Visit to a steel fabricator who welds frames and tank parts in batches of 5 to 50. He is short of welders. He wants a collaborative MIG/MAG welding robot cart: a hand-pushed cart with a small six-axis arm and the whole welding outfit, wheeled to the job and taught by hand. I expect 200 carts a year. Works cost should stay under 25,000 euros, with little money tied up in tooling.

**Arm**
- Payload 3 kg, torch included. The tool flange reaches at least 550 mm from the base axis and returns to a taught point within 0.2 mm.
- Tool face to ISO 9409-1-50-4-M6.
- Works from the cart, or from any flat steel workpiece 8 mm thick or more. It is set down and taken off without tools or drilling, by one person: 25 kg at most with torch.
- If power fails, the flange sinks no more than 25 mm. One stop ends both motion and arc.
- Spatter, dust and splashes: IP54.

**Cart**
- With the arm parked: at most 850 wide, 1,500 long and 1,600 high. At most 200 kg without hose pack and site leads.
- Stands still while welding.
- Hangs up 30 kg of hose pack and leads.
- Takes a 500 N sideways knock from a pallet truck, about 230 mm above the floor.
- Can be lashed in a van with 25 mm straps.

**Units it must carry**
- Power source, 350 A, three-phase 400 V: 300 wide, 605 long, 509 high plus lifting eyes, 40 kg.
- Water cooler: 300 wide, 590 long, 266 high, 22 kg.
- Wire spool EN ISO 544 S 300 with 15 kg of wire.

The robot's controller runs from a 230 V socket and may draw 600 W.

# The design

**What the arm has to hold**

The worst case is the arm stretched out level with 3 kg at the flange. With the torch's centre of mass 0.33 m from axis 4, the load gives 3 × 9.81 × 0.33 = 9.7 N m there. The wrist's own weight brings it to about 11. I estimate 27 N m at the elbow and 51 at the shoulder.

Links of 246 and 228 put the flange 642 from the base axis: √((474 + 158)² + 115²), where 158 is the wrist's reach and 115 its sideways offset.

**Stack the welding units, put the arm in front**

One behind the other, power source and cooler take 605 + 590 = 1,195 of length. The arm's base needs about 240 more, which leaves 65 of the 1,500, and the parked torch stands some 155 ahead of the base. So the power source stands on the cooler, in recesses for its feet, and a link plate at the back holds it there.

A single mast, 101.6 × 38.1 box section, rises between arm and stack. It carries the controller in front and the wire feeder behind, above the power source. Feeder and hose pack load it with about 230 N m; over a section modulus of about 5,650 mm³ beside the cable openings that is 41 MPa.

The deck is 3.04 sheet with folded skirts, on 50.8 × 25.4 box beams. Four castors rated 120 kg each carry it. Even if two took the full 200 kg with hoses, each would have 100 kg. All four lock wheel and swivel.

**A base that lets go**

Clamps need an edge within reach, and a large plate may offer none. Three switchable magnets of 1.8 kN do not. They sit on a radius of 116, so tipping about two of them pulls the third at 174 mm. The shoulder's peak of 105 N m needs 600 N there.

The magnets want 6.4 of steel. The deck alone is too thin, so 4.76 doublers bring it to 7.8 under each magnet.

Against turning there is only friction: 3 × 1,800 × 0.15 × 0.116 = 94 N m, and less on oil. Axis 1 could exceed that at its peak, so the controller has to hold it to 50 N m (the model still allows 105), which a friction of 0.1 still bears: 3 × 1,800 × 0.1 × 0.116 = 63. A caught brake passes up to 80, so the plate is wiped free of oil before the arm is set down.

The base stands on the workpiece, which carries welding current. A 6 mm laminate pad, insulating bushes and silicone screw caps keep that current out of the arm.

**One joint in three sizes**

A planetary gear with 3 arcminutes of play would move the flange by 0.0009 × 640 = 0.6 mm, three times the allowance. I use strain wave gears, 100 to 1, with hollow shafts for the wires. A single crossed roller bearing carries each output.

| Joint | Load | Gear, rated / peak | Motor × 100, before losses |
|---|---|---|---|
| Shoulder; base alike, but free of weight | 51 N m | 50 / 105 | 75 |
| Elbow | 27 | 31 / 70 | 50 |
| Wrists | 11 | 10 / 35 | 25 |

Shoulder and wrist 1 are slightly over rated torque at full stretch. A larger wrist would load elbow and shoulder more, and a larger shoulder would add to the weight that is lifted, so both sizes stand for now, and the excess stays open.

Joints and links meet in twist couplings. Keyholes pass over standing M3 screws, turn 12°, and a spanner tightens them from outside. On the large size, eight screws at about 3.3 kN hold 8 × 3,300 × 0.15 × 0.0405 = 160 N m by friction, against 105.

**Brakes that catch and slip**

A friction brake strong enough for the load needs a large coil in every joint. Here a small solenoid holds a 5 mm pin down. Without current, a spring lifts the pin between the spokes of a wheel on the rotor.

A rigid wheel would send the shock into the gear, so the wheel slips between bronze washers. In the large joint this is 2 × 120 N × 0.2 × 0.0165 = 0.79 N m, or about 80 at the output. The others slip at 50 and 23. All lie above the load and below the gear's peak.

With four spokes, the rotors of shoulder, elbow and wrist 1 can turn up to 90° before they are caught, or 0.9° at each output. At the flange that adds up to 0.0157 × (632 + 386 + 158) = 18.5 mm. Two spokes would allow 37.

**Wires through the middle**

Only two pairs run along the arm: 48 V and a data bus, from board to board. Clips and ties hold them on both sides of each twisting length. The last two wrists turn a full turn each way over a short length of wire, so their supply pair is thinner and fused at 3 A.

The power supply gives 48 V × 12.5 A = 600 W, and the arm is fused at 8 A, or 384 W. One large joint at rated torque and 180°/s delivers 157 W, so the controller slows moves that use several joints.

The stop has two channels. It halts the drives, drops the contactors and opens the power source's own stop input.

**Wire feeder and hoses**

The wire leaves the underside of the spool and runs through a liner and a four-roll drive to the torch socket. The drive is live, so a moulded nylon guard and a clear cover enclose it. At 60% duty, 350 A equals 271 A continuous; the 50 mm² lead is rated 285.

Three tube hooks carry the hose pack. If one takes all 300 N at its tip, it sees 190 MPa in bending and 214 with torsion. That is why the hooks are S355.

**Making 200 a year**

- The joint housings come to 400, 200 and 600 a year in the three sizes. Die casting would need three costly tools; sand casting in A356 needs only patterns. The bent forearm is cast too.
- Shafts, flanges, caps and the straight upper arm are turned.
- Trolley, controller case and feeder frame are mostly laser-cut, folded, sawn or bent from a few stock sizes, then welded and powder coated. They need no stamping tools.
- Small clips, cradles and grips are printed in nylon. The drive guard is the one moulded piece.
- Gears, motors, bearings, encoders, castors, magnets, torch and controller modules are bought.

**Assembly and service**

Each joint is built on the bench. The trolley is welded and coated, then gets its castors, controller, magnetic base, cooler, power source and feeder. The arm goes on from the foot outward, with the wires drawn through at each coupling. Three screws free a cap; the drive board lies beneath the encoder. A joint can be exchanged without opening its gear.

**Check against the brief**

- Width 730 of 850 over the front cross bar, length about 1,310 of 1,500 from torch tip to rear pedals, height 1,445 of 1,600: met.
- Mass about 170 kg of 200: met by estimate.
- Payload 3 kg: still open at full stretch, where the shoulder's gear bears 51 N m on a rated 50 and wrist 1's bears 11 on 10. Before release, their life at the average torque of a weld cycle must be worked out; if it is short, they need larger gears. Heating is to be tested.
- Reach 642, over the 550 asked: met. Tool face, four M6 on 50 with a 31.5 recess: met.
- Return within 0.2 mm: to be tested.
- Lifted weight: arm 12, torch 2.4 and base at most 8, so about 22 kg. To be weighed.
- Set down without tools on 8 mm steel: met against tipping. Turning depends on friction and gentle starts; the moment at which the base slips has to be measured, and if it is under 80 N m, stronger magnets are needed. The robot cable gets a 5 m extension lead there, which comes with the cart and is plugged in by hand.
- Sinking after a power failure: the free travel gives up to 18.5 mm. The clutches then slip while they stop the falling arm, at the shoulder by up to 0.0157 × 51 / (80 − 51) × 632 = 17 mm more, less what friction in the gear takes. At full stretch, and in a fast downward move, that passes 25: missed. The brake wheel reaches an estimated 1,250 MPa when caught at full speed and needs a test. Before release it must get eight spokes, where the model still has four, for (18.5 + 17) / 2 = 18 mm from rest plus about 5 for slip at elbow and wrist 1, with its stress and the pin's catching worked out anew and the drop measured, since 23 of 25 hangs on the clutches' assumed friction of 0.2. At full speed eight spokes leave the large joint's pin 1.9 ms between them. In that time 0.35 N lifts the 1.7 g of pin and plunger by 0.35 / 0.0017 × 0.0019² / 2 = 0.0004 m, or 0.4 mm of the wheel's 1.5. The wrists turn faster, on smaller wheels, and leave 1.3 ms, enough for 0.2 mm. So a stronger spring and solenoid have to be found as well, strong enough for the wrists. The controller must also cap the flange's downward speed at 100 mm/s, which isn't in the model yet. With some 4 kg m² about the shoulder, that adds 0.5 × 4 × (0.1 / 0.632)² / (80 − 51) × 632 = 1 mm to the 23, and it costs time between seams.
- One stop for motion and arc: provided; to be validated.
- IP54: O-rings, lip seals and gaskets are in place, but the cap screws and the 0.2 gap behind each bearing ring still need a seal in the model; to be tested.
- Standing still: four locks, to be tested on the shop floor.
- Hose pack: the hooks hold, at 214 MPa against S355's 355. The arms under the feeder see about 83 MPa if they share equally, but the load hangs to one side: by lever alone, (300 + 63.5) / 127 = 2.9 times the hoses' weight falls on the near arm. Its stress, with torsion, must be worked out first; then they get a load test.
- Knock of 500 N: the low rail sees 59 MPa. If one upright takes it all and 100 of the deck's skirt bends with it, the skirt sees 500 × 51 / 154 = 166, under S235's yield. That width is an assumption, so this is to be tested.
- Lashing: two slots take 25 mm straps in front, and the side hoops serve behind. Strap load to be tested.
- Welding units and spool: the lifting eyes end at 980, under the feeder's arms at 1,015, and the 50 hub fits the spool's 50.5 bore: met.
- Controller: about 420 W before supply losses, so under 600 at any efficiency above 420 / 600 = 70%: met.
- Cost: not costed; this has to be done against the 25,000 euros before release. Tooling, with patterns for four castings and one mould, isn't priced either. Sand casting, one joint design and shared stock serve it.

The wires in the last two wrists have had no life test in twist. That is the arm's main open question, and the cart can't be released without that test.

design.py (build123d, millimetres) builds the pieces and their assembly, and ends with product, the parts list, where each made piece names the folder of its shop programs. Its other words: bodies: what moves as one, the first standing still; joins: how the copies of a body hold; joints: a tree, each at 0 in the pose drawn; stops: copies that meet at the end of a range; couples: gears, screws, belts and cables; followers: pushed along until they touch; rolls: how it runs on the floor; springs: their two ends; cables: drawn only; order: each copy with the way it comes from, and how far; show: about six seconds of the product at work; along: threaded on before the wire is fixed; carries: the load of its use; yearly: how many are made in a year; spec: the ratings, loads, sizes and flows of such a product; drives: what moves each axis; tools: tool points with their payload; harnesses: wires and cables with their ends, holds and runs, cut to length. Part 1 of 5:

FILE: design.py
"""Collaborative MIG/MAG welding cart: a six-axis 3 kg arm on a magnetic base, with its controller, power source, cooler and wire feeder."""

import math
from collections import defaultdict
from dataclasses import dataclass

from build123d import *


# ---- Stock
SHEET, PLATE, CHEEK_T, SHIM = 1.52, 3.04, 4.76, 0.46
TUBE_D, TUBE_WALL = 19.05, 1.6
BOX, BOX_WALL, BOX_R = 25.4, 2, 3
EDGE_BREAK = 0.3  # on the cut edges of large pieces that a hand meets; small ones are tumbled

# ---- Trolley; y = 0 under the front axles
WHEEL_D, WHEEL_W, TRAIL, CASTOR_H = 100, 34, 25, 123
CASTOR_X, CASTOR_YS, CASTOR_HOLES = 245, (-23, 918), (70, 34)
PEDAL_AT, PEDAL_SWING = (70, -36), 10  # every castor locks, so the two that trail toward whoever pushes have their treads outside the deck
BLOCK = (88.9, 76.2, 28.575)
BLOCK_SHIFT = 8
BEAM_W = 50.8
DECK_Z = CASTOR_H + BLOCK[2] + BOX + PLATE
DECK_X, DECK_FRONT, DECK_REAR, DECK_NOSE_X, DECK_NOSE_ANGLE = 283, -143, 945, 145, 30
DECK_SKIRT, DECK_NOSE_SKIRT = 47, 26
BEAM_L = 2 * (DECK_X - 7)
BAR_Y, BAR_L, BAR_END, BAR_END_D, COLLAR_D, COLLAR_W = -59, 730, 50, 15, 38, 16
CHEEK_X, CHEEK_YS, CHEEK_H = 245, (-118, 720), 56
RAIL_X, RAIL_YS, RAIL_ZS, RAIL_R = DECK_X + TUBE_D / 2, (166, 834), (136, 526), 85
UPRIGHTS, LOW_RAIL_Z, LOW_RAIL_YS, LOW_RAIL_DROP = 3, 231, (156, 853), 66
MAST_W, MAST_D, MAST_Y, MAST_TOP = 101.6, 38.1, 134, 996
ARM_X = (MAST_W + BOX) / 2
STRINGER_L, DOUBLER, MAST_CAP_T = CASTOR_YS[1] - CASTOR_YS[0] - BEAM_W, 60, 1.9
SHELF_W, SHELF_YS, SHELF_ARM_FRONT, SHELF_SCREW_Y = 380, (-76, 136), -68, -47
MAST_SCREW_X, MAST_SCREW_ZS = -13, (899, 911)
TIE_SLOT, TIE_SLOT_X, TIE_SLOT_ZS = (30, 4.8), 42, (710, 881, 921)
MAST_SLOT, MAST_SLOT_RISE, MAST_COVER, MAST_COVER_SCREWS = (100, 30), 30, (42, 128), 114  # behind the lower grommet, where the robot cable's plug is turned
POST_Y, POST_TOP = 140, 1272
BACK_W, BACK_ZS, BACK_FLANGE = 400, (1070, 1250), 36
HANGER_AT, HANGER, HANK_R, HANK_TURNS, HANK_YS = (-180, 1225), (20, 112, 25), 90, 8, (188, 244)  # for the handset's lead, behind the controller
HEAD_W, HEAD_D, HEAD_LIP = 218, 117, 14
TRAY_ARM_Z, TRAY_W, TRAY_YS, TRAY_LIP = 1015, 210, (200, 745), 22.1
HOOK_YS, HOOK_X, HOOK_TIP, HOOK_R = (290, 550, 725), 300, 135, 38
TRAY_Z = TRAY_ARM_Z + BOX + TRAY_LIP
SHELF_ARM_L, TRAY_ARM_L = POST_Y + BOX - SHELF_ARM_FRONT, TRAY_YS[1] + 5 - POST_Y - BOX

# ---- Cooler and power source
UNIT_W, UNIT_YS = 300, (255, 860)
SOURCE_BLEND, LOUVRES_AT, LOUVRES, LOUVRE = 12, (735, 152), (102, 14, 2, 18), (74, 6, 4)  # a louvre's length, opening and hood
COOLER_H, SOURCE_FEET, SOURCE_H = 266, 20, 484
SOURCE_Z, FEEDER_SOCKET_AT = DECK_Z + COOLER_H + SOURCE_FEET, (-40, 400)  # the socket is behind the mast
CONTROL_SOCKET_AT, COOLER_SOCKET_AT, FLOW_SOCKET_AT, COOLER_LEAD_Z = (-80, 380), (-70, 110), (-35, 110), 190
LINK_SCREWS, LINK_Z = (200, 56), SOURCE_Z - 8
WELDING_SOCKET_XS, WELDING_SOCKET_Z, WELDING_PLUG = (-80, 80), 70, (32, 80)  # plus and minus; where the lead leaves its plug
WELDING_RAMP = 3
UNIT_FEET = [(x, y) for x in (-115, 115) for y in (320, 800)]

# ---- Controller
CAB_W, CAB_H, CAB_YS, DOOR_D, DOOR_GAP = 400, 261, (-100, 135), 18, 1
BUFFER_D, BUFFER_H = 36, 25
CAB_Z = MAST_TOP + PLATE + BUFFER_H
CAB_FRONT, CAB_RETURN = CAB_YS[0] + DOOR_D + DOOR_GAP, 18
CAB_FEET = [(x, y) for x in (-170, 170) for y in (-52, 108)]
GRIP, GRIP_Y = 22, 38
AERIAL_L, AERIAL_THREAD, AERIAL_REACH = 80, 6.35, 11  # SMA bulkhead jack, 1/4-36
HANDLE_Y, HANDLE_L, HANDLE_H, HANDLE_HOLES = 28, 228, 22, 200
FAN, FAN_AT, FAN_HOLES, FILTER_SEAT = 80, (33, 166), 71.5, 6
OUTLET_AT, FILTER_MAT, FILTER_WEB = (-22, 90), (79, 6), 3  # the air leaves by a second filter, at y, z on the left wall
DOOR_SEAL, DOOR_SEAL_IN, RELIEF = (12, 20), 4, 0.8  # width and free height of the hollow seal
LOCK_AT, LOCK_D = (165, 109), 19
LOCK_CAM, LOCK_RAMP = (27, 16, 2), (15, 4)  # the cam's reach, width and thickness; the width and rise of its ramp
HINGE_OUT, HINGE_ZS, HINGE_HALF, DOOR_SWING = 6, (55, 205), 30, 110
MODULES = {"Power supply": ((-65, 165), (225, 124, 41)), "Computer": ((112, 165), (100, 120, 40)),
           "Safety unit": ((-75, 55), (160, 70, 35)), "Braking resistor": ((115, 50), (100, 40, 20))}  # x, z and size on the back wall
INLET_AT, EARTH_AT, HANDSET_SOCKET_AT, FIELD_SOCKET_AT, HANDSET_AT = (-5, 190), (22, 142), (45, 40), (45, 80), (95, 165)  # y, z on the left wall
HANDSET, HANDSET_MAGNET, STOP_AT, STOP_STROKE = (48, 130, 26), (20, 4), 38, 4
M12_THREAD, BRIDGING_PLUG = 6, (15, 24)  # IEC 61076-2-101
DOOR_EARTH_AT, FLOOR_EARTH_AT, ARM_EARTH_AT, LUG_T = (-150, 130), (-150, -25), (85, 85), 0.8  # x, z on the door and x, y on the floor
TIE_MOUNTS, ROOF_MOUNT = ((-85, 55), (-15, 55)), (-50, 0)
WELDER_SOCKET_AT, NETWORK_SOCKET_AT = (-176, 26), (178, 26)  # x, z on the back wall
ROBOT_SOCKET_AT, SOCKET_H, GROMMET_D = (28, 26), 7, 25  # x, z on the back wall, over the mast that hides the arm's cable

# ---- Wire feeder
FEEDER_Z = TRAY_Z + BUFFER_H
HOOD_X, HOOD_YS, HOOD_H, HOOD_SLOPE = 85, (647, 922), 188, 28.5
SKID_X, SKID_YS = HOOD_X - SHEET - BOX / 2, (370, 890)
SKID_TIES, FEEDER_FOOT_YS, CLINCH_NUT = (420, 700), (389, 632), (8.7, 0.9, 11, 4)  # the nut's shank and body
FEEDER_FEET = [(side * SKID_X, y) for side in (-1, 1) for y in FEEDER_FOOT_YS]
SKID_MOUNT_Y = 825  # holds the feeder cable
SPOOL_AT, SPOOL_D, SPOOL_W, SPOOL_BORE, SPOOL_PIN_R = (-20, 429, 189), 300, 100, 50.5, 44.5  # EN ISO 544 S 300, at its smallest bore
HUB_D, HUB_PIN_D = 50, 9
STAND_W, STAND_H, STAND_FLANGE, HUB_SCREWS_R = 100, 220, 22, 24
STAND_X = SKID_X + BOX / 2 - BOX_R
BAIL_R, BAIL_LEG, BAIL_OUT = 38, 210, 42
WEB_YS, WEB_ZS = (610, HOOD_YS[1] - SHEET), (95, 222)
DRIVE_AT, DRIVE_L, DRIVE_HOLES = (750, 165), 120, (90, 76)
WIRE_D, COIL_RS = 1.2, (105, 143)
LINER, LINER_SEAT, LINER_R, LINER_ANGLE, LINER_BELL = (2, 5), 12, 200, 25, (14, 10)  # its mouth aims under the spool, between the tangents of the full and the empty coil
TORCH_SOCKET_AT, TORCH_SOCKET_SCREWS, GAS_VALVE_AT = (SPOOL_AT[0], 150), 52, (-50, 62)  # x, z on the outlet wall
CURRENT_LUG, GAS_TAIL, VALVE_L = (-5, -24, 40), (-7, 0, 68), 48  # from the torch socket's seat and the valve's
WINDOW_RIM = 24
GUARD_YS, GUARD_ZS, GUARD_DEPTH, GUARD_T, GUARD_FILLET, GUARD_CORNER = (683, 917), (96, 219), 40, 3, 1.5, 8  # the insulating box round the drive and the current lug
DRAFT = 3  # the mould's halves shut on each other along the guard's walls, in its slots and its open end
GUARD_SLOTS = ((812, 8), (840, 24))  # y and width in its underside, for the gas hose and the welding lead
COVER_T, COVER_YS, COVER_SCREWS, INSERT_DEPTH, MOTOR_COLLAR = 2, (685, 910), ((705, 109), (835, 205)), 7, 66
WEB_BORE = MOTOR_COLLAR + 0.6

# ---- Magnetic base
BASE_Y = -47
CORE_AF, CORE_HOLLOW, CORE_LIFT, CORE_H, CORE_SLOT = 150, 124, 2, 60, (46, 30)
MAGNET_R, MAGNET_W, MAGNET_H, MAGNET_ANGLES, MAGNET_SCREWS = 116, 54, 56, (90, 210, 330), 24
SIDE_HOLE, SIDE_HOLE_ZS = (4, 5), (23, 40)
PAD_T, TOP_PLATE_T, TOP_PLATE_D, TOP_PLATE_SCREWS = 6, 12, 166, (72, 18)
BASE_SCREW_SEAT, BUSH_T, SCREW_CAP = (13, 7), 1.6, (16, 1.5, 0.3)  # the screws are at the work's potential, so a cap is stretched over each head
FOOT_BORE, FOOT_PILOT, SADDLE_Y, SADDLE_SCREW = 92, 4, 16, 10  # the top plate shuts the foot, and its saddle holds the wires
FOOT_Z = DECK_Z + CORE_LIFT + CORE_H + PAD_T + TOP_PLATE_T

# ---- Arm: lengths between the axes, and the parked pose in degrees from upright
SHOULDER_H, UPPER_ARM, FOREARM, WRIST_OFFSET, WRIST, FLANGE = 151, 246, 228, 115, 117.5, 105
UPPER_LEAN, FOREARM_LEAN, TOOL_LEAN = 34, -39, 13
FOOT_D, FOOT_PCD, FOOT_LAND, FOOT_SCALLOP, FOOT_SOCKET_Z, FOOT_SOCKET_Y = 129, 110, 16, (61, 25), 28, 58
ISO_PCD, ISO_RECESS, ISO_FACE = 50, 31.5, 63  # ISO 9409-1-50-4-M6
TOOL_PORT_Z, TOOL_PORT_R, TOOL_ROOM_R, TOOL_FLOOR, TOOL_POST = -15, 33, 20, -22, 4
TOOL_SOCKET_ANGLE, TOOL_BUTTON_ANGLES, TOOL_BOARD_R, TOOL_BOARD_HOLES = 60, (180, 300), 19.5, 16.5
TOOL_CLIP_POST, TOOL_CLIP_T, TOOL_SUPPLY_EYE, TOOL_BUS_EYE = 12, 3, (0, -2.2), (7, 1.4, 1.8)  # the clip over the tool board

# ---- Twist coupling and joint, measured from the coupling face toward the cap
RIM_T, GROOVE_END, SPIGOT, TWIST, PIN_DEPTH, O_CORD, O_STEP = 3, 8, 8, 12, 5, 1.5, (1.2, 2.2)
CAPTIVE_WASHER, ZERO_MARK = (6, 0.6), (2, 0.8)
RING_Z, CASE_Z, CROSS_Z, CROSS_W, HUB_T, BOSS_T, WASHER_T = 8.5, 11.5, 12.5, 10, 2, 3, 2
CROSS_END = CROSS_Z + CROSS_W
FLANGE_END, BOSS_Z, BOSS_PILOT = CROSS_END - 3, CROSS_END + HUB_T, 1.2
RING_GAP, HUB_SHIM = 0.2, 0.2  # under the output bearing's two clamps; the shim is picked to nip the inner ring by 0.01
TUBE_Z, TUBE_PRESS, TUBE_FLAT = 9.5, 0.03, 0.4
WALL, CAP_WALL, CAP_CROWN, BALL_W, BALL_D, SEAL_W = 4, 2, 1.5, 4, 2, 3
LIP_H, LIP_PLAY = 3, 0.15
PRESS, BEARING_FIT, BOND, SPIGOT_PLAY, PILOT_PLAY = 0.02, 0.01, 0.04, 0.1, 0.01  # bearing seats are ground to k5
BALL_CLEARANCE = "C3"  # ISO 5753-1 group of the input bearings, whose thin rings pass the press fits on to the balls
PIN_SINK, NOSE, NOSE_FLAT, CLIP_T, CLIP_GROOVE_W, GEAR_SHIM, RETAINER_T = 0.2, 3, 0.5, 1.2, 1.3, 0.38, 0.61
GASKET_T, GASKET_GAP = 2, 1.35  # squeezed by a third
STATOR_LAND, KEY_ANGLE, KEY_Z, KEY = 1.1, 240, 4, (2, 6)
GEAR_SCREW_SEAT = 6.5  # DIN 974-1 counterbore for M3; in the two smaller joints it flutes the stator's bore
RATIO, RING_ARC, BAND_WALL, BLEND = 100, 358, 2, 2.5
# Rear stack, measured from the motor's end plate
POST_ANGLES, BRAKE_ANGLE = (60, 180, 300), 120
END_PLATE_T, END_PLATE_GAP = 6, 0.2
CLUTCH_SPRING_H, CARRIER_T, SPOKES = 3, 1.3, 4
STAR_RIM, STAR_FLAT, SPOKE_WS, SPOKE_FILLET = 2, 3, (3.6, 1), 4  # a spoke's width at the bore and at its tip
STAR_Z = CLUTCH_SPRING_H + SHIM
CARRIER_Z = STAR_Z + SHEET + SHIM
DISC_R, DISC_T, BOARD_Z, BOARD_T, MID_POST = 18, 0.5, 10, 1.6, 8
FLEX_Z = BOARD_Z + BOARD_T + MID_POST
BOARD_BORE, BOARD_FLAT, BOARD_NOTCH = 17, 24, 27
SUPPLY_EYE, BUS_EYE, EYE_ZS, CLIP_SCREW = (7, 2.7), (4, 1.6), (2.5, 6.5), (-5.3, 15.6)  # the wire clip: y and bore of its eyes; its screw from the middle of the wires' lane
FINE_EYE = 1.8  # for the thinner supply pair behind wrist 2
ENCODER_R, ENCODER_H, ENCODER_SCREWS_R, COLLET_GRIP = 14.5, 5, 12.3, 0.04
COIL, COIL_Z, CRADLE_SCREWS = (10, 11, 13), 9, 20
GUIDE, GUIDE_Z, GUIDE_IN = (5, 8, 8), -5.3, 2  # the pin's bush: bore, outside, length; it stands inside the solenoid's axis, so the push rod clears the wheel
PIN_L, PIN_TOP, BRAKE_STROKE = 7.6, STAR_Z - 0.8, 2.6  # released
SPRING_D, SPRING_WIRE, SPRING_COILS, SPRING_FREE, SPRING_L = 3, 0.2, 10, 12.5, 6.5  # 0.22 N with the pin out, 0.38 N released
PIN_HOLLOW = (SPRING_D + 0.3, GUIDE_Z + SPRING_L - PIN_TOP + PIN_L)
PIN_VENT = 1.5
# Connectors on the boards: radius, angle and turn
DRIVE_PLUGS = {"J1": (23.5, 222, 42), "J2": (22, 39, 58), "J3": (24, 321, 141), "J4": (26, 162, 120), "J5": (20.2, 0, 90), "J6": (25.5, 77, 120), "J7": (22.5, 199, 19),
               "J8": (20.5, 17.8, 0)}
TOOL_PLUGS = {"J1": (13.5, 130, 40), "J2": (10.5, 60, 150), "J4": (14.3, 5, 90), "J5": (11, 180, 90), "J6": (10.5, 300, 30)}
LAMP_PLUGS = {"J1": (27.4, 0, 270)}
# Status light round the last wrist's cap
LIGHT_H, LIGHT_W = 3, 4
LIGHT_SKIRT, LID_LIP, LAMP_POSTS, LAMP_BOARD_RS, LAMPS, LAMP_R = (3.5, 5), 2, (14, 6), (24, 33.5), 6, 31.3


@dataclass(frozen=True)
class Size:
    """One size of joint."""
    name: str
    r: float  # housing
    out: float  # from the coupling face to the branch's axis
    branch: float  # from the joint's axis to the branch's face
    top: float  # from the branch's axis to the top of the cap
    seam: float  # the cap's seam above the branch's axis, and its slant
    slant: float
    bolts: int
    cross: tuple  # crossed roller bearing: bore, outside
    gear: int  # strain wave frame size
    spline: tuple  # circular spline: outside, width, bolt circle, screws
    cup: tuple  # flexspline: depth, boss, bolt circle, screws and their thread; class 12.9, they hold the peak torque by friction
    plug_bore: float  # wave generator
    clip_groove: float  # DIN 471
    motor: tuple  # outside, stack, end winding, stator bore, rotor bore
    ball: tuple  # the two input bearings: bore, outside
    seal: tuple  # input seal: bore, outside
    tube: tuple  # hollow shaft: outside, bore, outside of its seal
    last_post: float
    torque: tuple  # N m: motor, joint rated, joint peak
    amps: float  # a phase, at the motor's rated torque
    speed: float
    clutch: int  # N on the brake wheel; it slips at 80, 50 or 23 N m of the joint, over the weight's moment and under the gear's peak

    bolt_r = property(lambda s: s.r - 7)
    neck_r = property(lambda s: s.r - 11)
    pilot_r = property(lambda s: s.r - 12)
    rim_r = property(lambda s: s.r - 2.4)
    band_d = property(lambda s: 2 * s.r + 0.2)
    pin_angle = property(lambda s: 720 / s.bolts)
    ring_screws_r = property(lambda s: s.cross[1] / 2 + 4.2)
    land_r = property(lambda s: s.cross[0] / 2 + 2.5)
    pitch_r = property(lambda s: round(s.gear * 1.27, 1))
    cavity_r = property(lambda s: max(s.pitch_r + 1.2, s.land_r + 1))
    spline_z = property(lambda s: BOSS_Z + s.cup[0])
    support_z = property(lambda s: s.spline_z + s.spline[1])
    nose_z = property(lambda s: s.spline_z + 0.5 - NOSE)
    ball_z = property(lambda s: s.support_z + 1)
    floor_z = property(lambda s: s.support_z + 9)
    stack_z = property(lambda s: s.floor_z + 1 + s.motor[2])
    support_end = property(lambda s: s.stack_z + s.motor[1] + s.motor[2] + 2)
    rear_z = property(lambda s: s.support_end + 5)
    motor_r = property(lambda s: s.motor[0] / 2)
    post_r = property(lambda s: s.motor_r + 2.5)
    board_r = property(lambda s: s.motor_r + 6)
    brake_r = property(lambda s: s.motor_r - 2.5)
    lane = property(lambda s: (s.motor_r + 1.5 + s.r - WALL) / 2)
    journal_r = property(lambda s: s.ball[0] / 2 - 0.1)
    clutch_r = property(lambda s: s.ball[1] / 2 - 0.5)
    disc_bore = property(lambda s: s.tube[0] + 2.5)
    disc_screws_r = property(lambda s: (s.tube[0] + s.ball[0]) / 4 + 0.6)
    tube_l = property(lambda s: s.rear_z + FLEX_Z - TUBE_Z)
    cap_seat = property(lambda s: s.rear_z + FLEX_Z + SHIM + s.last_post)
    seam_plane = property(lambda s: Plane(Pos(0, 0, s.out + s.seam) * Rot(0, -s.slant, 0)))
    branch_face = property(lambda s: Plane((s.branch, 0, s.out), (0, 0, 1), (1, 0, 0)).location)


LARGE = Size("Large", r=47.5, out=62, branch=55, top=62, seam=42, slant=10, bolts=8, cross=(40, 65), gear=20, spline=(70, 7.5, 62, 12), cup=(21.3, 32, 24, 8, 5),
             plug_bore=25, clip_groove=23.9, motor=(70, 10, 5, 51, 40), ball=(30, 37), seal=(33, 40), tube=(15, 12.7, 21), last_post=10, torque=(0.75, 50, 105), amps=7.2, speed=180, clutch=120)
MEDIUM = Size("Medium", r=41, out=56, branch=47, top=64, seam=39, slant=8, bolts=8, cross=(40, 65), gear=17, spline=(60, 6.5, 54, 12), cup=(21.4, 27.2, 20, 8, 4),
              plug_bore=22, clip_groove=21, motor=(60, 10, 4.5, 43, 33), ball=(25, 32), seal=(28, 35), tube=(12, 10.3, 18), last_post=8, torque=(0.5, 31, 70), amps=5.5, speed=180, clutch=90)
SMALL = Size("Small", r=36, out=74, branch=43.5, top=55, seam=25, slant=20, bolts=6, cross=(30, 55), gear=14, spline=(50, 6, 44, 6), cup=(18.5, 23.5, 17.2, 6, 4),
             plug_bore=18, clip_groove=17, motor=(50, 8, 4, 35, 26), ball=(20, 27), seal=(22, 28), tube=(10, 7.9, 15), last_post=22, torque=(0.25, 10, 35), amps=3.4, speed=220, clutch=50)
FOOT_H = SHOULDER_H - LARGE.out
UPPER_L, UPPER_WAIST = UPPER_ARM - LARGE.branch - MEDIUM.branch, (32.5, 85)
FOREARM_DROP = LARGE.branch + LARGE.out - MEDIUM.out + WRIST - WRIST_OFFSET
FOREARM_END, FOREARM_STUB = FOREARM - SMALL.branch, 12
FOREARM_RADII, FOREARM_WAIST = (39.5, 30, 34), 135  # at the elbow, waist and wrist; the waist along the centre line
TOOL_END_L = FLANGE - SMALL.out
TOOL_CLIP_Z = TOOL_FLOOR + TOOL_POST + BOARD_T + TOOL_CLIP_POST
LIGHT_TOP, LAMP_BOARD_Z = SMALL.out + SMALL.top - CAP_CROWN, SMALL.rear_z + FLEX_Z + SHIM + LAMP_POSTS[0]

# ---- Torch, measured from the tool flange: x toward the torch, z back toward the wrist
ADAPTER_D, ADAPTER_T = 69, 16
SENSOR_D, SENSOR_BODY, SENSOR_L = 62, 64, 82
BRACKET_SCREWS, BRACKET_DOWELS, DOWEL_D, DOWEL_L, DOWEL_PLAY, TORCH_KEY = 12, 25, 4, 12, 0.02, 4  # at each end of the bracket
BRACKET_T, BRACKET_Z, BRACKET_DEPTH = 15.88, -(ADAPTER_T + SENSOR_L), 36
BRACKET_XS, BRACKET_END, BRACKET_KNEE, BRACKET_HOLES = (-18, 78, 110), -241, 28, (22, 18)
TORCH_X, TORCH_SEAT_D, CLAMP_H, CLAMP_W, CLAMP_GAP, CLAMP_SCREWS = 144, 32, 38.1, 52, 1, (42, 22)
TORCH_D, TORCH_TOP, NECK_D, NECK_Z, NECK_R, NECK_ANGLE, NOZZLE_L = 44, -86, 20, -340, 80, 22, 74

UP, DOWN = (Align.CENTER, Align.CENTER, Align.MIN), (Align.CENTER, Align.CENTER, Align.MAX)
CUT = Mode.SUBTRACT
PITCH = {2: 0.4, 2.5: 0.45, 3: 0.5, 4: 0.7, 5: 0.8, 6: 1, 8: 1.25}
CLEAR = {2: 2.2, 2.5: 2.7, 3: 3.4, 4: 4.5, 5: 5.5, 6: 6.6, 8: 9}


def sin(degrees):
    return math.sin(math.radians(degrees))


def cos(degrees):
    return math.cos(math.radians(degrees))


def tan(degrees):
    return math.tan(math.radians(degrees))


def polar(r, angle, z=0):
    return (r * cos(angle), r * sin(angle), z)


def circle_of(r, count, z=0, start=0):
    return [polar(r, start + 360 * k / count, z) for k in range(count)]


def corners_of(w, h, z=0):
    return [(x * w / 2, y * h / 2, z) for x in (-1, 1) for y in (-1, 1)]


# ================================================================ Features

def outline(points, plane=Plane.XY):
    """A face through corners (u, v); (u, v, c) is chamfered by c, and (u, v, "R", r) is rounded."""
    spots, edges, turns = [Vector(p[0], p[1]) for p in points], [], []
    for k, (corner, at) in enumerate(zip(points, spots)):
        back, on = (spots[k - 1] - at).normalized(), (spots[(k + 1) % len(spots)] - at).normalized()
        half = back.get_angle(on) / 2
        reach = 0 if len(corner) == 2 else corner[2] if len(corner) == 3 else corner[3] / tan(half)
        crown = at + (back + on).normalized() * corner[3] * (1 / sin(half) - 1) if len(corner) == 4 else None
        turns.append((at + back * reach, crown, at + on * reach))
    for (start, crown, end), (following, _, _) in zip(turns, turns[1:] + turns[:1]):
        if (end - start).length > 1e-6:
            edges.append(Edge.make_line(start, end) if crown is None else Edge.make_three_point_arc(start, crown, end))
        if (following - end).length > 1e-6:
            edges.append(Edge.make_line(end, following))
    return plane * Face(Wire(edges))


def turned(points, at=Location(), mode=Mode.ADD):
    """Revolves the half section (radius, z) about the z axis of at."""
    revolve(at * outline(points, Plane.XZ), Axis(at.position, Plane(at).z_dir), mode=mode)


def prism(points, plane, start, end, mode=Mode.ADD):
    """Extrudes an outline on plane from start to end along the plane's normal."""
    extrude(outline(points, plane.offset(start)), end - start, plane.z_dir, mode=mode)


def slab(xs, ys, zs, mode=Mode.ADD):
    with Locations((sum(xs) / 2, sum(ys) / 2, sum(zs) / 2)):
        Box(abs(xs[1] - xs[0]), abs(ys[1] - ys[0]), abs(zs[1] - zs[0]), mode=mode)


def mouths(spots, on):
    return [on * (spot if isinstance(spot, Location) else Pos(*spot)) for spot in spots]


def bored(spots, d, depth, on=Location()):
    """Flat-bottomed or through holes, down from each spot."""
    with Locations(*mouths(spots, on)):
        Cylinder(d / 2, depth, align=DOWN, mode=CUT)


def tapped(spots, m, depth, on=Location()):
    """Blind threads, drilled three pitches deeper."""
    core, floor = (m - PITCH[m]) / 2, -depth - 3 * PITCH[m]
    hole = Solid.revolve(outline([(0, 0), (m / 2, 0), (m / 2, -depth), (core, -depth), (core, floor), (0, floor - core / tan(59))], Plane.XZ), 360, Axis.Z)
    with Locations(*mouths(spots, on)):
        add(hole, mode=CUT)


def facing(at, out, across=None):
    """A place whose z axis points along out."""
    return (Plane(at, across, out) if across else Plane(at, z_dir=out)).location


def radial(r, angle, z):
    return facing(polar(r, angle, z), polar(1, angle), (0, 0, 1))


def flange(a, b, out, side, length, t, angle=90):
    """Folds a flange onto the sheet's edge from a to b, which lies on the face toward side; the inner radius is t, and length is the straight leg."""
    a, b, out, side = Vector(a), Vector(b), Vector(out).normalized(), Vector(side).normalized()
    centre, leg = a + side * t, (out * cos(angle) + side * sin(angle)) * length
    inner, outer = ([centre + (out * sin(turn) - side * cos(turn)) * r for turn in (0, angle / 2, angle)] for r in (t, 2 * t))
    straight = Wire.make_polygon([inner[2], inner[2] + leg, outer[2] + leg, outer[2]], close=False).edges()
    section = Wire([Edge.make_three_point_arc(*inner), *straight, Edge.make_three_point_arc(*outer), Edge.make_line(outer[0], inner[0])])
    extrude(Face(section), (b - a).length, (b - a).normalized())


def break_edges(sheet, t, width):
    """Breaks the edges between a sheet's two sides and its cut faces, except in relief slits; a width of 0 leaves them as the laser cuts them."""
    cut = [face for face in sheet.faces() if 2 * face.area < 1.01 * t * sum(edge.length for edge in face.edges())]
    sides = {edge for face in sheet.faces() if face not in cut for edge in face.edges()}
    reached = [face for face in cut if face.geom_type != GeomType.PLANE or face.area > 2 * t * t]
    if width:
        chamfer(ShapeList(edge for face in reached for edge in face.edges() if edge in sides).sort_by(SortBy.LENGTH, reverse=True), width)


FLIP = Rot(180, 0, 0)


def bolt_angles(size):
    return [(k + 0.5) * 360 / size.bolts for k in range(size.bolts)]


def spigot_points(size):
    """The male half of a coupling, from the spigot's tip to the end of the groove for the screw heads."""
    r = size.pilot_r - SPIGOT_PLAY / 2
    return [(r, -SPIGOT, 0.6), (r, 0), (size.rim_r, 0), (size.rim_r, RIM_T), (size.neck_r, RIM_T), (size.neck_r, GROOVE_END)]


def keyholes(size, on=Location()):
    """Keyholes in the rim of a male coupling, and the hole for the positioning pin."""
    with BuildSketch(Plane(on)) as slots:
        for angle in bolt_angles(size):
            SlotArc(Edge.make_circle(size.bolt_r, start_angle=angle, end_angle=angle + TWIST), CLEAR[3])
            with Locations(polar(size.bolt_r, angle + TWIST)):
                Circle(3.5)
    extrude(slots.sketch, RIM_T, Plane(on).z_dir, mode=CUT)
    bored([radial(size.pilot_r, size.pin_angle, -PIN_DEPTH)], 3.1, 6, on)


def socket_points(size):
    """The female half of a coupling, from the O-ring's step at the face to the bottom of the pilot bore."""
    r, (wide, deep) = size.pilot_r, O_STEP
    return [(r + wide, 0), (r + wide, -deep), (r, -deep), (r, -SPIGOT - 0.5)]


def socket_threads(size, on):
    tapped([polar(size.bolt_r, angle) for angle in bolt_angles(size)], 3, 8, on)
    with Locations(on * radial(size.r - 1, size.pin_angle, -PIN_DEPTH)):
        CounterSinkHole(1.5, 3.36 + PIN_SINK, 12, 90)


def make_ring(bore, outside, height):
    with BuildPart() as ring:
        Cylinder(outside / 2, height, align=UP)
        Hole(bore / 2)
    return ring.part


# ================================================================ Joints

def housing_body(size, stock=0):
    """Barrel and branch, blended; stock lengthens their ends for the foundry."""
    with BuildPart() as body:
        turned([(0, CASE_Z - stock), (size.r, CASE_Z - stock), (size.r, size.out + size.top), (0, size.out + size.top)], Rot(0, 0, 180))
        with Locations(size.branch_face * Pos(0, 0, stock)):
            Cylinder(size.r - 1, size.branch + stock, align=DOWN)
        fillet(body.edges().filter_by(GeomType.BSPLINE), BLEND)
    return body.part


def oval(a, b):
    """An ellipse of eight arcs."""
    return Face(Wire([Edge.make_three_point_arc(*[(a * cos(start + step), b * sin(start + step)) for step in (0, 22.5, 45)]) for start in range(0, 360, 45)]))


def lip_outline(size, more=0):
    """The lip that stands square on the slanted rim and centres the cap."""
    r, half = size.r - CAP_WALL - LIP_PLAY + more, (LIP_H - GASKET_GAP) / 2
    return Pos((LIP_H - half) * tan(size.slant), 0) * oval((r - half * sin(size.slant)) / cos(size.slant), r)


def zero_mark(size):
    """A dimple that is in line with the output's positioning pin at the encoder's zero."""
    return radial(size.r, size.pin_angle, CASE_Z + 2.5)


def make_housing(size):
    """T-shaped joint housing: bearing and gear seats in front, the motor's room behind, and a branch for the next coupling."""
    seat, room = size.cross[1] / 2, size.spline_z + 3
    with BuildPart() as housing:
        add(housing_body(size))
        split(bisect_by=size.seam_plane.offset(LIP_H), keep=Keep.BOTTOM)
        extrude(size.seam_plane * Face(Wire.make_circle(1.2 * size.r), [lip_outline(size).outer_wire()]), LIP_H, size.seam_plane.z_dir, mode=CUT)
        bored([zero_mark(size)], *ZERO_MARK)
        turned([(0, CASE_Z), (seat + 0.5, CASE_Z), (seat, CASE_Z + 0.5), (seat, CROSS_END), (seat - 3, CROSS_END), (seat - 3, CROSS_END + 1), (size.cavity_r, CROSS_END + 1),
                (size.cavity_r, size.spline_z), (size.spline[0] / 2, size.spline_z), (size.spline[0] / 2, room), (size.r - WALL, room),
                (size.r - WALL, size.out + size.top), (0, size.out + size.top)], mode=CUT)
        turned([(0, 0), *socket_points(size), (0, -SPIGOT - 0.5)], size.branch_face, CUT)
        extrude(branch_window(size), size.branch, (1, 0, 0), mode=CUT)
        socket_threads(size, size.branch_face)
        tapped(circle_of(size.ring_screws_r, size.bolts, -CASE_Z), 3, 8, FLIP)
        tapped(circle_of(size.spline[2] / 2, size.spline[3], size.spline_z, 180 / size.spline[3]), 3, 7)
    return housing.part


def branch_window(size):
    """The cored way for the wires from the branch to the motor's room."""
    with BuildSketch(Plane.YZ) as window:
        with Locations((0, size.out)):
            Circle(size.pilot_r - 2)
        if size.out - size.pilot_r < size.spline_z:  # the gear's room stays closed
            with Locations((0, size.spline_z + 6)):
                Rectangle(2 * size.r, size.out, align=(Align.CENTER, Align.MAX), mode=CUT)
            fillet(window.vertices().group_by(Axis.Y)[0], 4)
    return window.sketch


def cap_section(size):
    """Half section of the cap before its rim is slanted."""
    top, inside, crown = size.out + size.top, size.r - CAP_WALL, size.post_r - 4
    rim = math.floor(size.out + size.seam - size.r * tan(size.slant))
    return [(0, top), (crown - 1, top), (crown + 0.5, top - CAP_CROWN), (size.r, top - CAP_CROWN, "R", 5), (size.r, rim), (inside, rim),
            (inside, size.cap_seat, "R", 3), (crown, size.cap_seat), (crown - 3, top - CAP_CROWN), (0, top - CAP_CROWN)]


def make_cap(size):
    with BuildPart() as cap:
        turned(cap_section(size))
        split(bisect_by=size.seam_plane.offset(GASKET_GAP), keep=Keep.TOP)
        bored([polar(size.post_r, angle, size.out + size.top) for angle in POST_ANGLES], CLEAR[2.5], 8)
    return cap.part


def lamp_sleeve_section():
    """Half section of the sleeve before its rim is slanted."""
    rim, top = min(p[1] for p in cap_section(SMALL)), LIGHT_TOP - LIGHT_H
    return [(SMALL.r, top), (SMALL.r, rim), (SMALL.r - CAP_WALL, rim), (SMALL.r - CAP_WALL, top, 0.3)]


def make_lamp_sleeve():
    """The skirt of the last wrist's cap, under the light ring."""
    with BuildPart() as sleeve:
        turned(lamp_sleeve_section())
        split(bisect_by=SMALL.seam_plane.offset(GASKET_GAP), keep=Keep.TOP)
    return sleeve.part


def make_light_ring():
    """Bonded between sleeve and lid; its skirt stands over the lamps and leads their light to the rim."""
    r, low, ledge = SMALL.r, LIGHT_TOP - LIGHT_H, LIGHT_TOP - LID_LIP
    skirt, bore, foot = r - CAP_WALL - BOND, r - CAP_WALL - LIGHT_SKIRT[0], low - LIGHT_SKIRT[1]
    with BuildPart() as ring:
        turned([(bore, foot), (skirt, foot, 0.3), (skirt, low), (r, low), (r, LIGHT_TOP, "R", 2), (r - LIGHT_W, LIGHT_TOP), (r - LIGHT_W, ledge), (bore, ledge)])
    return ring.part


def make_lamp_lid():
    """The crown of the last wrist's cap, inside the light ring."""
    top, crown, seat, ledge = SMALL.out + SMALL.top, SMALL.post_r - 4, LAMP_BOARD_Z + BOARD_T + LAMP_POSTS[1], LIGHT_TOP - LID_LIP
    r, spigot = SMALL.r - LIGHT_W - BOND, SMALL.r - CAP_WALL - LIGHT_SKIRT[0] - SPIGOT_PLAY
    with BuildPart() as lid:
        turned([(0, top), (crown - 1, top), (crown + 0.5, LIGHT_TOP), (r, LIGHT_TOP), (r, ledge), (spigot, ledge), (spigot, seat, 0.3), (crown, seat), (crown - 3, LIGHT_TOP), (0, LIGHT_TOP)])
        bored([polar(SMALL.post_r, angle, top) for angle in POST_ANGLES], CLEAR[2.5], 8)
    return lid.part


def make_lamp_board():
    with BuildPart() as board:
        Cylinder(LAMP_BOARD_RS[1], BOARD_T, align=UP)
        Hole(LAMP_BOARD_RS[0])
        with PolarLocations(SMALL.post_r, 3, POST_ANGLES[0]):
            Hole(CLEAR[2.5] / 2)
    return board.part


def make_cap_gasket(size):
    """Self-adhesive closed-cell foam round the lip of the housing's slanted rim, at its free thickness."""
    with BuildPart() as gasket:
        with BuildSketch():
            add(oval(size.r / cos(size.slant), size.r))
            add(lip_outline(size, 0.05), mode=CUT)
        extrude(amount=GASKET_T)
    return gasket.part


def make_bearing_ring(size):
    """Clamps the outer ring of the crossed roller bearing and carries the output seal."""
    seat, bore = size.cross[1] / 2, size.land_r + 3.5
    with BuildPart() as ring:
        turned([(bore, RING_Z, 0.3), (size.r, RING_Z, 0.3), (size.r, CASE_Z - RING_GAP), (seat - 0.03, CASE_Z - RING_GAP), (seat - 0.03, CROSS_Z), (seat - 3, CROSS_Z),
                (seat - 3, CROSS_Z - 0.5), (bore, CROSS_Z - 0.5)])
        with Locations(*mouths(circle_of(size.ring_screws_r, size.bolts, -RING_Z), FLIP)):
            CounterSinkHole(CLEAR[3] / 2, 3.36, 5, 90)
    return ring.part


def make_output_flange(size):
    """The hollow shaft is pressed in against a shoulder, whose rounded mouth keeps the wires off the shaft's end."""
    bore, mouth, seat, hollow = (size.tube[0] - TUBE_PRESS) / 2, size.tube[1] / 2 - 0.3, size.cross[0] / 2, size.pilot_r - 3
    with BuildPart() as output:
        turned([(hollow, -SPIGOT, 0.5), *spigot_points(size), (size.land_r, GROOVE_END), (size.land_r, CROSS_Z, 0.4), (seat, CROSS_Z), (seat, FLANGE_END, 0.5),
                (bore, FLANGE_END, 0.4), (bore, TUBE_Z), (mouth, TUBE_Z, 0.3), (mouth, 4, "R", 3), (hollow, 4, "R", 2)])
        keyholes(size)
        tapped(circle_of(size.cup[2] / 2, size.cup[3], FLANGE_END), size.cup[4], 9.5)
    return output.part


def make_hub(size):
    """Centres the flexspline in the crossed roller bearing. It lies solid on the flange, so its seat stays flat; its rim holds the inner ring through a picked shim."""
    bore, seat, boss = size.tube[0] / 2 + 0.5, (size.cross[0] - PILOT_PLAY) / 2, (size.cup[1] + PILOT_PLAY) / 2
    low, rim, high = FLANGE_END, CROSS_END + HUB_SHIM, BOSS_Z + BOSS_PILOT
    with BuildPart() as hub:
        turned([(bore, low), (seat, low, 0.4), (seat, rim), (size.land_r, rim), (size.land_r, high, 0.3), (boss, high), (boss, BOSS_Z), (bore, BOSS_Z)])
        bored(circle_of(size.cup[2] / 2, size.cup[3], BOSS_Z), CLEAR[size.cup[4]], BOSS_Z - low)
    return hub.part


def make_hub_shim(size):
    return make_ring(size.cross[0] + SPIGOT_PLAY, 2 * size.land_r, HUB_SHIM)


def make_washer_ring(size):
    with BuildPart() as washer:
        Cylinder(size.cup[1] / 2 + 0.5, WASHER_T, align=UP)
        Hole(size.tube[0] / 2 + 0.3)
        with Locations(*circle_of(size.cup[2] / 2, size.cup[3])):
            Hole(CLEAR[size.cup[4]] / 2)
    return washer.part


def hollow_shaft_section(size, stock=0):
    """Half section; stock stays on the outside for grinding."""
    bore, r = size.tube[1] / 2, size.tube[0] / 2 + stock
    return [(bore, 0), (r, 0, 0.3 + stock), (r, size.tube_l, 0.3 + stock), (bore, size.tube_l)]


def make_hollow_shaft(size):
    """Carries the wires through the joint, and the output's angle back to the absolute encoder, which sits on the flat."""
    with BuildPart() as shaft:
        turned(hollow_shaft_section(size))
        slab((size.tube[0] / 2 - TUBE_FLAT, size.tube[0]), (-5, 5), (size.tube_l - ENCODER_H - 0.5, size.tube_l), CUT)
    return shaft.part


def rotor_shaft_section(size, stock=0):
    """Half section; stock stays on the seats of wave generator and bearings, and on the seal's land, for grinding."""
    front, rear, end, stack, groove = size.nose_z, size.rear_z - END_PLATE_T, size.rear_z + CARRIER_Z, size.stack_z + size.motor[1], size.nose_z + NOSE
    plug, ball, land, magnets = (size.plug_bore + BEARING_FIT) / 2 + stock, (size.ball[0] + BEARING_FIT) / 2 + stock, size.seal[0] / 2 + stock, (size.motor[4] - BOND) / 2
    tail, seat, bore, pilot = size.seal[0] / 2, size.tube[2] / 2, size.tube[0] / 2 + 1, size.disc_bore / 2
    return [(seat, front, 0.3), (plug, front, 0.4), (plug, groove - CLIP_GROOVE_W), (size.clip_groove / 2, groove - CLIP_GROOVE_W), (size.clip_groove / 2, groove), (plug, groove),
            (plug, size.ball_z), (ball, size.ball_z, 0.3), (ball, size.ball_z + BALL_W), (land, size.ball_z + BALL_W, 0.3), (land, size.stack_z - 2),
            (magnets + 1.5, size.stack_z - 2), (magnets + 1.5, size.stack_z), (magnets, size.stack_z), (magnets, stack), (tail, stack + 0.5), (tail, rear),
            (ball, rear), (ball, rear + BALL_W), (size.journal_r, rear + BALL_W), (size.journal_r, end, 0.3),
            (pilot, end, 0.2), (pilot, end - 2), (bore, end - 2), (bore, front + SEAL_W), (seat, front + SEAL_W)]


def make_rotor_shaft(size):
    with BuildPart() as shaft:
        turned(rotor_shaft_section(size))
        slab((size.plug_bore / 2 - NOSE_FLAT, size.plug_bore), (-10, 10), (size.nose_z, size.support_z + 0.5), CUT)
        tapped(circle_of(size.disc_screws_r, 3, size.rear_z + CARRIER_Z), 2, 5)
    return shaft.part


def key_place(size):
    return radial(size.motor_r + 5, KEY_ANGLE, size.stack_z + KEY_Z)


def make_stator_support(size):
    """Centred on the circular spline; holds the front input bearing, its seal and the stator, which lifts out for the gear's screws. The flat leaves room for the wires."""
    z, r, bore, shoulder = size.support_z, size.motor_r + 5, size.motor_r + PILOT_PLAY / 2, size.motor_r - STATOR_LAND
    ball, seal, face = (size.ball[1] - BEARING_FIT) / 2, size.seal[1] / 2, z + GEAR_SHIM + RETAINER_T
    screws = circle_of(size.spline[2] / 2, size.spline[3], size.support_end, 180 / size.spline[3])
    with BuildPart() as support:
        turned([(r, z - 2, 0.5), (r, size.support_end, 0.3), (bore, size.support_end, 0.3), (bore, size.stack_z), (shoulder, size.stack_z), (shoulder, size.floor_z),
                (seal, size.floor_z, 0.3), (seal, size.floor_z - SEAL_W), (ball - 1, size.floor_z - SEAL_W), (ball - 1, size.ball_z + BALL_W), (ball, size.ball_z + BALL_W),
                (ball, face, 0.3), (bore, face), (bore, z - 2, 0.4)])
        slab((size.motor_r + 1.5, r), (-r, r), (z - 2, size.support_end), CUT)
        bored(screws, CLEAR[3], size.support_end - face)
        bored(screws, GEAR_SCREW_SEAT, size.support_end - size.spline_z - 10)
        tapped([polar(size.post_r, angle, size.support_end) for angle in POST_ANGLES], 2.5, 6)
        bored([key_place(size)], *KEY)
    return support.part


def make_gear_plate(size, bore_r, thickness):
    """Clamped between the circular spline and the stator support."""
    with BuildPart() as plate:
        with BuildSketch():
            Circle(size.spline[0] / 2 - 0.3)
            Circle(bore_r, mode=CUT)
            with PolarLocations(size.spline[2] / 2, size.spline[3], 180 / size.spline[3]):
                Circle(CLEAR[3] / 2, mode=CUT)
        extrude(amount=thickness)
    return plate.part


def make_bearing_retainer(size):
    """Keeps the input bearing in its seat against the wave generator's pull."""
    return make_gear_plate(size, size.ball[1] / 2 - 0.9, RETAINER_T)


def make_gear_shim(size):
    """Holds the retainer off the flexspline's rim."""
    return make_gear_plate(size, size.pitch_r + 1, GEAR_SHIM)


def make_end_plate(size):
    """Its skirt clamps the stator, and the rear input bearing floats in its bore; the phase leads pass its flat, and the brake pin's seat is vented. Its rear face is z = 0."""
    r, bore, skirt = size.motor_r + 5, (size.ball[1] + PILOT_PLAY) / 2, size.motor_r - PILOT_PLAY / 2
    under, foot = size.support_end + END_PLATE_GAP - size.rear_z, size.stack_z + size.motor[1] - size.rear_z
    brake = Rot(0, 0, BRAKE_ANGLE) * Pos(size.brake_r, 0, 0)
    with BuildPart() as plate:
        turned([(bore, 0), (r, 0, 0.3), (r, under), (skirt, under), (skirt, foot, 0.3), (skirt - STATOR_LAND, foot), (skirt - STATOR_LAND, -END_PLATE_T), (bore, -END_PLATE_T, 0.3)])
        slab((size.motor_r - 7, r), (-r, r), (foot, 0), CUT)
        bored([polar(size.post_r, angle) for angle in POST_ANGLES], CLEAR[2.5], END_PLATE_T)
        bored([(-GUIDE_IN, 0, 0)], GUIDE[1], -GUIDE_Z, brake)
        bored([(-GUIDE_IN, 0, 0)], PIN_VENT, END_PLATE_T, brake)
        tapped([(-0.5, y * CRADLE_SCREWS / 2, 0) for y in (-1, 1)], 2, 5.1, brake)
    return plate.part


def make_spring_seat(size):
    """Bears on the rear bearing's inner ring, and carries the clutch spring."""
    bore, nose, low = size.ball[0] / 2, size.seal[0] / 2, BALL_W - END_PLATE_T
    with BuildPart() as seat:
        turned([(bore, low), (nose, low), (nose, low + 0.4), (size.clutch_r, low + 0.4), (size.clutch_r, 0), (bore, 0)])
    return seat.part


def make_friction_washer(size):
    return make_ring(size.ball[0], 2 * size.clutch_r, SHIM)


def make_disc_carrier(size):
    """Closes the clutch on the rotor shaft's end, and centres the encoder disc."""
    bore, pilot = size.tube[0] / 2 + 0.5, (size.disc_bore - BOND) / 2
    with BuildPart() as carrier:
        turned([(bore, -1.2), (pilot, -1.2, 0.3), (pilot, 0), (size.clutch_r, 0), (size.clutch_r, CARRIER_T), (pilot, CARRIER_T), (pilot, CARRIER_T + 0.4), (bore, CARRIER_T + 0.4)])
        bored(circle_of(size.disc_screws_r, 3, CARRIER_T), CLEAR[2], CARRIER_T)
    return carrier.part


def make_brake_wheel(size):
    """Loose on the rotor shaft between two friction washers: when a spoke meets the pin, only this light wheel stops at once.
    It rides on four flats, and its rim between them springs with the tapered spoke: under 1250 MPa at full speed."""
    bore, tip, (root, end) = size.ball[0] / 2, size.brake_r - 1.5, SPOKE_WS
    rim = bore + STAR_RIM
    with BuildPart() as wheel:
        with BuildSketch(Plane.XY.rotated((0, 0, BRAKE_ANGLE + 180 / SPOKES))) as star:
            RectangleRounded(2 * rim, 2 * rim, rim - STAR_FLAT / 2)
            with PolarLocations(0, SPOKES):
                Polygon((bore, -root / 2), (tip, -end / 2), (tip, end / 2), (bore, root / 2), align=None)
            fillet(star.vertices().sort_by_distance((0, 0, 0))[:2 * SPOKES], SPOKE_FILLET)
            RectangleRounded(2 * bore, 2 * bore, bore - STAR_FLAT / 2, mode=CUT)
        extrude(star.sketch, SHEET)
    return wheel.part


def make_brake_pin():
    """Hollow for its spring."""
    r, low = (GUIDE[0] - 0.05) / 2, PIN_TOP - PIN_L
    with BuildPart() as pin:
        turned([(0, low), (r, low, 0.3), (r, PIN_TOP, 0.3), (0, PIN_TOP)])
        bored([(0, 0, -low)], *PIN_HOLLOW, FLIP)
    return pin.part


def make_brake_spring():
    return make_ring(SPRING_D - 2 * SPRING_WIRE, SPRING_D, SPRING_L)


def make_brake_cradle():
    """Holds the solenoid over the pin; x points away from the joint's axis."""
    top = COIL_Z + COIL[2]
    with BuildPart() as cradle:
        prism([(-4, -12.6, "R", 1), (5, -12.6, 2.5), (5, 12.6, 2.5), (-4, 12.6, "R", 1)], Plane.XY, 0, top)
        slab((-6, 6), (-COIL[1] / 2 - 0.3, COIL[1] / 2 + 0.3), (COIL_Z, top), CUT)
        slab((-6, 3), (-4.4, 4.4), (0, COIL_Z), CUT)
        with Locations((-LARGE.brake_r, 0, STAR_Z - 1)):
            Cylinder(LARGE.brake_r - 0.7, SHEET + 2, align=UP, mode=CUT)
        bored([(-0.5, y * CRADLE_SCREWS / 2, top) for y in (-1, 1)], 2.4, top)
    return cradle.part

def make_brake_strap():
    with BuildPart() as strap:
        with BuildSketch():
            SlotOverall(CRADLE_SCREWS + 6, 8.5, rotation=90)
            Circle(2.6, mode=CUT)
            with Locations(*[(-0.5, y * CRADLE_SCREWS / 2) for y in (-1, 1)]):
                Circle(CLEAR[2] / 2, mode=CUT)
        extrude(amount=SHEET)
    return strap.part


def make_flexible_plate(size):
    """Keeps the absolute encoder's case from turning, and gives way to the shaft's run-out."""
    with BuildPart() as plate:
        with BuildSketch():
            Circle(ENCODER_R + 1)
            with PolarLocations((size.post_r + 14.8) / 2, 3, POST_ANGLES[0]):
                SlotOverall(size.post_r - 9.2, 5.6)
            Circle(size.tube[0] / 2 + 1.5, mode=CUT)
            with PolarLocations(size.post_r, 3, POST_ANGLES[0]):
                Circle(CLEAR[2.5] / 2, mode=CUT)
            with PolarLocations(ENCODER_SCREWS_R, 3):
                Circle(CLEAR[2] / 2, mode=CUT)
            with PolarLocations(11.5, 3, POST_ANGLES[0]):
                SlotOverall(13, 1, rotation=90, mode=CUT)
        extrude(amount=SHIM)
    return plate.part


def make_drive_board(size):
    with BuildPart() as board:
        with BuildSketch():
            Circle(size.board_r)
            Circle(BOARD_BORE / 2, mode=CUT)
            with Locations((BOARD_FLAT + 15, 0)):
                RectangleRounded(30, 26, 2, mode=CUT)
            with PolarLocations(size.brake_r + 9.4, 1, BRAKE_ANGLE):
                RectangleRounded(30, BOARD_NOTCH, 1.5, mode=CUT)
            with PolarLocations(size.post_r, 3, POST_ANGLES[0]):
                Circle(CLEAR[2.5] / 2, mode=CUT)
            with Locations((size.lane + CLIP_SCREW[0], CLIP_SCREW[1])):
                Circle(CLEAR[2] / 2, mode=CUT)
        extrude(amount=BOARD_T)
    return board.part


def make_wire_clip(supply_bore=SUPPLY_EYE[1]):
    """Hangs under the board. Supply and bus snap into its two eyes, which take their pull and twist and keep them off the brake wheel."""
    (x, y), (low, high) = CLIP_SCREW, EYE_ZS
    with BuildPart() as clip:
        prism([(-3.4, 2, "R", 1.5), (1.4, 2, "R", 1.5), (1.4, 8.5), (x + 2, y + 1), (x - 2, y - 1), (-3.4, 8.5)], Plane.XY, low, high)
        with Locations((x, y, low)):
            Cylinder(2.4, BOARD_Z - low, align=UP)
        bored([(x, y, BOARD_Z)], 1.6, BOARD_Z - low)
        for at, bore in ((SUPPLY_EYE[0], supply_bore), BUS_EYE):
            bored([(-1, at, high)], bore, high - low)
            slab((-1, 2), (at - 0.2 * bore, at + 0.2 * bore), EYE_ZS, CUT)
    return clip.part


def make_sliding_ring(size):
    """Split ring over the coupling's screw heads."""
    with BuildPart() as ring:
        revolve(outline([(size.rim_r, 0), (size.rim_r + 1, 0), (size.rim_r + 1, GROOVE_END), (size.rim_r, GROOVE_END)], Plane.XZ), Axis.Z, RING_ARC)
    return ring.part


def make_band(size):
    """Stretched over the sliding ring."""
    return make_ring(size.band_d - 2 * BAND_WALL, size.band_d, GROOVE_END)


# ---- Bought parts of the joints

def make_circular_spline(size):
    with BuildPart() as spline:
        turned([(size.pitch_r + 0.05, 0), (size.spline[0] / 2, 0, 0.5), (size.spline[0] / 2, size.spline[1], 0.5), (size.pitch_r + 0.05, size.spline[1])])
        with PolarLocations(size.spline[2] / 2, size.spline[3], 180 / size.spline[3]):
            Hole(CLEAR[3] / 2)
    return spline.part


def make_flexspline(size):
    r, boss, bore, top = size.pitch_r - 0.15, size.cup[1] / 2, size.tube[0] / 2 + 0.5, size.cup[0] + size.spline[1]
    with BuildPart() as cup:
        turned([(bore, 0), (boss, 0, 0.4), (boss, 1.6), (r, 1.6, "R", 1.5), (r, top), (r - 0.6, top), (r - 0.6, 2.2, "R", 0.9), (boss, 2.2), (boss, BOSS_T), (bore, BOSS_T)])
        bored(circle_of(size.cup[2] / 2, size.cup[3], BOSS_T), CLEAR[size.cup[4]], BOSS_T)
    return cup.part


def make_wave_generator(size):
    r, w, bore, hub = size.pitch_r - 0.9, size.spline[1], size.plug_bore / 2, size.ball[0] / 2 + 1
    with BuildPart() as plug:
        turned([(bore, 0.5), (r, 0.5), (r, w - 0.3), (r - 1.2, w - 0.3), (r - 1.2, w - 2), (r - 4, w - 2), (r - 4, w - 0.3), (hub, w - 0.3), (hub, w + 1), (bore, w + 1, 0.4)])
        slab((bore - NOSE_FLAT + PILOT_PLAY, bore + 0.5), (-5.2, 5.2), (0.5, w))
    return plug.part


def make_circlip(size):
    r = size.clip_groove / 2
    with BuildPart() as clip:
        with BuildSketch():
            with Locations((-0.5, 0)):
                Circle(r + 2.2)
            with Locations(*[(r + 1.8, side * 2.8) for side in (-1, 1)]):
                Circle(2)
                Circle(1, mode=CUT)
            Circle(r, mode=CUT)
            with Locations((r, 0)):
                Rectangle(10, 2, mode=CUT)
        extrude(amount=-CLIP_T)
    return clip.part


def make_stator(size):
    """Laminations with a keyway, and the potted end windings on both sides."""
    r, stack, turn, bore = size.motor_r, size.motor[1], size.motor[2], size.motor[3] / 2
    with BuildPart() as stator:
        turned([(bore, -turn, 1), (r - 2, -turn, 1), (r - 2, 0), (r, 0, 0.3), (r, stack), (r - 2, stack), (r - 2, stack + turn, 1), (bore, stack + turn, 1)])
        with Locations(radial(r, KEY_ANGLE, stack / 2)):
            Box(stack, KEY[0] + 0.05, 2.4, mode=CUT)
    return stator.part


def make_rotor(size):
    return make_ring(size.motor[4], size.motor[3] - 1.2, size.motor[1])


def make_race(bore, outside, width, outer):
    """One ring of a bearing, with half of the rolling elements' room."""
    middle, edge = (bore + outside) / 4 + (0.05 if outer else -0.05), (outside if outer else bore) / 2
    with BuildPart() as race:
        turned([(middle, 0), (edge, 0, 0.3), (edge, width, 0.3), (middle, width)])
    return race.part


def make_ball_race(bore, outside, outer):
    """One ring of a deep groove bearing; the balls are drawn as a bead on the inner ring."""
    with BuildPart() as race:
        add(make_race(bore, outside, BALL_W, outer))
        with Locations((0, 0, BALL_W / 2)):
            Torus((bore + outside) / 4, BALL_D / 2 + 0.05 * outer, mode=CUT if outer else Mode.ADD)
    return race.part


def make_lip_seal(bore, outside):
    a, b = bore / 2, outside / 2
    with BuildPart() as seal:
        turned([(a + 1, 0), (b, 0, 0.3), (b, SEAL_W, 0.3), (b - 1, SEAL_W), (b - 1, 1), (a + 1.4, 1), (a + 0.6, 2.4), (a, 2.4), (a, 1.8)])
    return seal.part


def make_o_ring(r):
    with BuildPart() as ring:
        Torus(r + O_CORD / 2, O_CORD / 2)
    return ring.part


def make_encoder_disc(size):
    with BuildPart() as disc:
        Cylinder(DISC_R, DISC_T, align=UP)
        Hole(size.disc_bore / 2)
        with PolarLocations(size.disc_screws_r, 3):
            Hole(CLEAR[2] / 2)
    return disc.part


def make_encoder_case(size):
    with BuildPart() as case:
        Cylinder(ENCODER_R, ENCODER_H, align=DOWN)
        Hole(size.tube[0] / 2 + 1.3)
        bored(circle_of(ENCODER_SCREWS_R, 3), 2, 4.5)
    return case.part


def make_encoder_hub(size):
    """A push-on collet: four jaws spring on the hollow shaft, and one of them lies on its flat."""
    r = size.tube[0] / 2
    with BuildPart() as hub:
        turned([(r + 0.02, 0, 0.3), (r + 1.25, 0), (r + 1.25, 1), (r + 0.4, 1), (r + 0.4, ENCODER_H), (r - COLLET_GRIP, ENCODER_H), (r - COLLET_GRIP, ENCODER_H - 1.5), (r + 0.02, ENCODER_H - 2.5)])
        slab((r - TUBE_FLAT - COLLET_GRIP, r + 0.05), (-1.8, 1.8), (ENCODER_H - 1.5, ENCODER_H))
        with Locations((0, 0, 1)):
            for angle in (45, 135):
                Box(2 * r + 4, 0.8, ENCODER_H, rotation=(0, 0, angle), align=UP, mode=CUT)
    return hub.part


def make_wire_bush(size):
    """Covers the rear end of the hollow shaft, where the wires turn in."""
    r, rim = size.tube[1] / 2, size.tube[0] / 2 + 1
    with BuildPart() as bush:
        turned([(r - 0.5, -4), (r + PRESS, -4, 0.3), (r + PRESS, 0), (rim, 0), (rim, 1.2, "R", 0.6), (r - 0.5, 1.2, "R", 1.5)])
    return bush.part


def make_solenoid():
    """Open frame with its coil, and a collar that the strap locates."""
    with BuildPart() as solenoid:
        Box(*COIL, align=UP)
        slab((-6, 6), (-COIL[1] / 2 + 1, COIL[1] / 2 - 1), (1, COIL[2] - 1), CUT)
        turned([(0, 1), (4.3, 1), (4.3, COIL[2] - 1), (2.5, COIL[2] - 1), (2.5, COIL[2] + SHEET), (0, COIL[2] + SHEET)])
        turned([(0, 0), (1.05, 0), (1.05, 3), (2.05, 3), (2.05, 9 + BRAKE_STROKE), (1.05, 9 + BRAKE_STROKE), (1.05, 16), (0, 16)], mode=CUT)
    return solenoid.part


def make_plunger():
    tip = PIN_TOP - COIL_Z
    with BuildPart() as plunger:
        turned([(0, tip), (1, tip), (1, 3), (2, 3), (2, 9), (1, 9), (1, COIL[2] + 2), (0, COIL[2] + 2)])
    return plunger.part
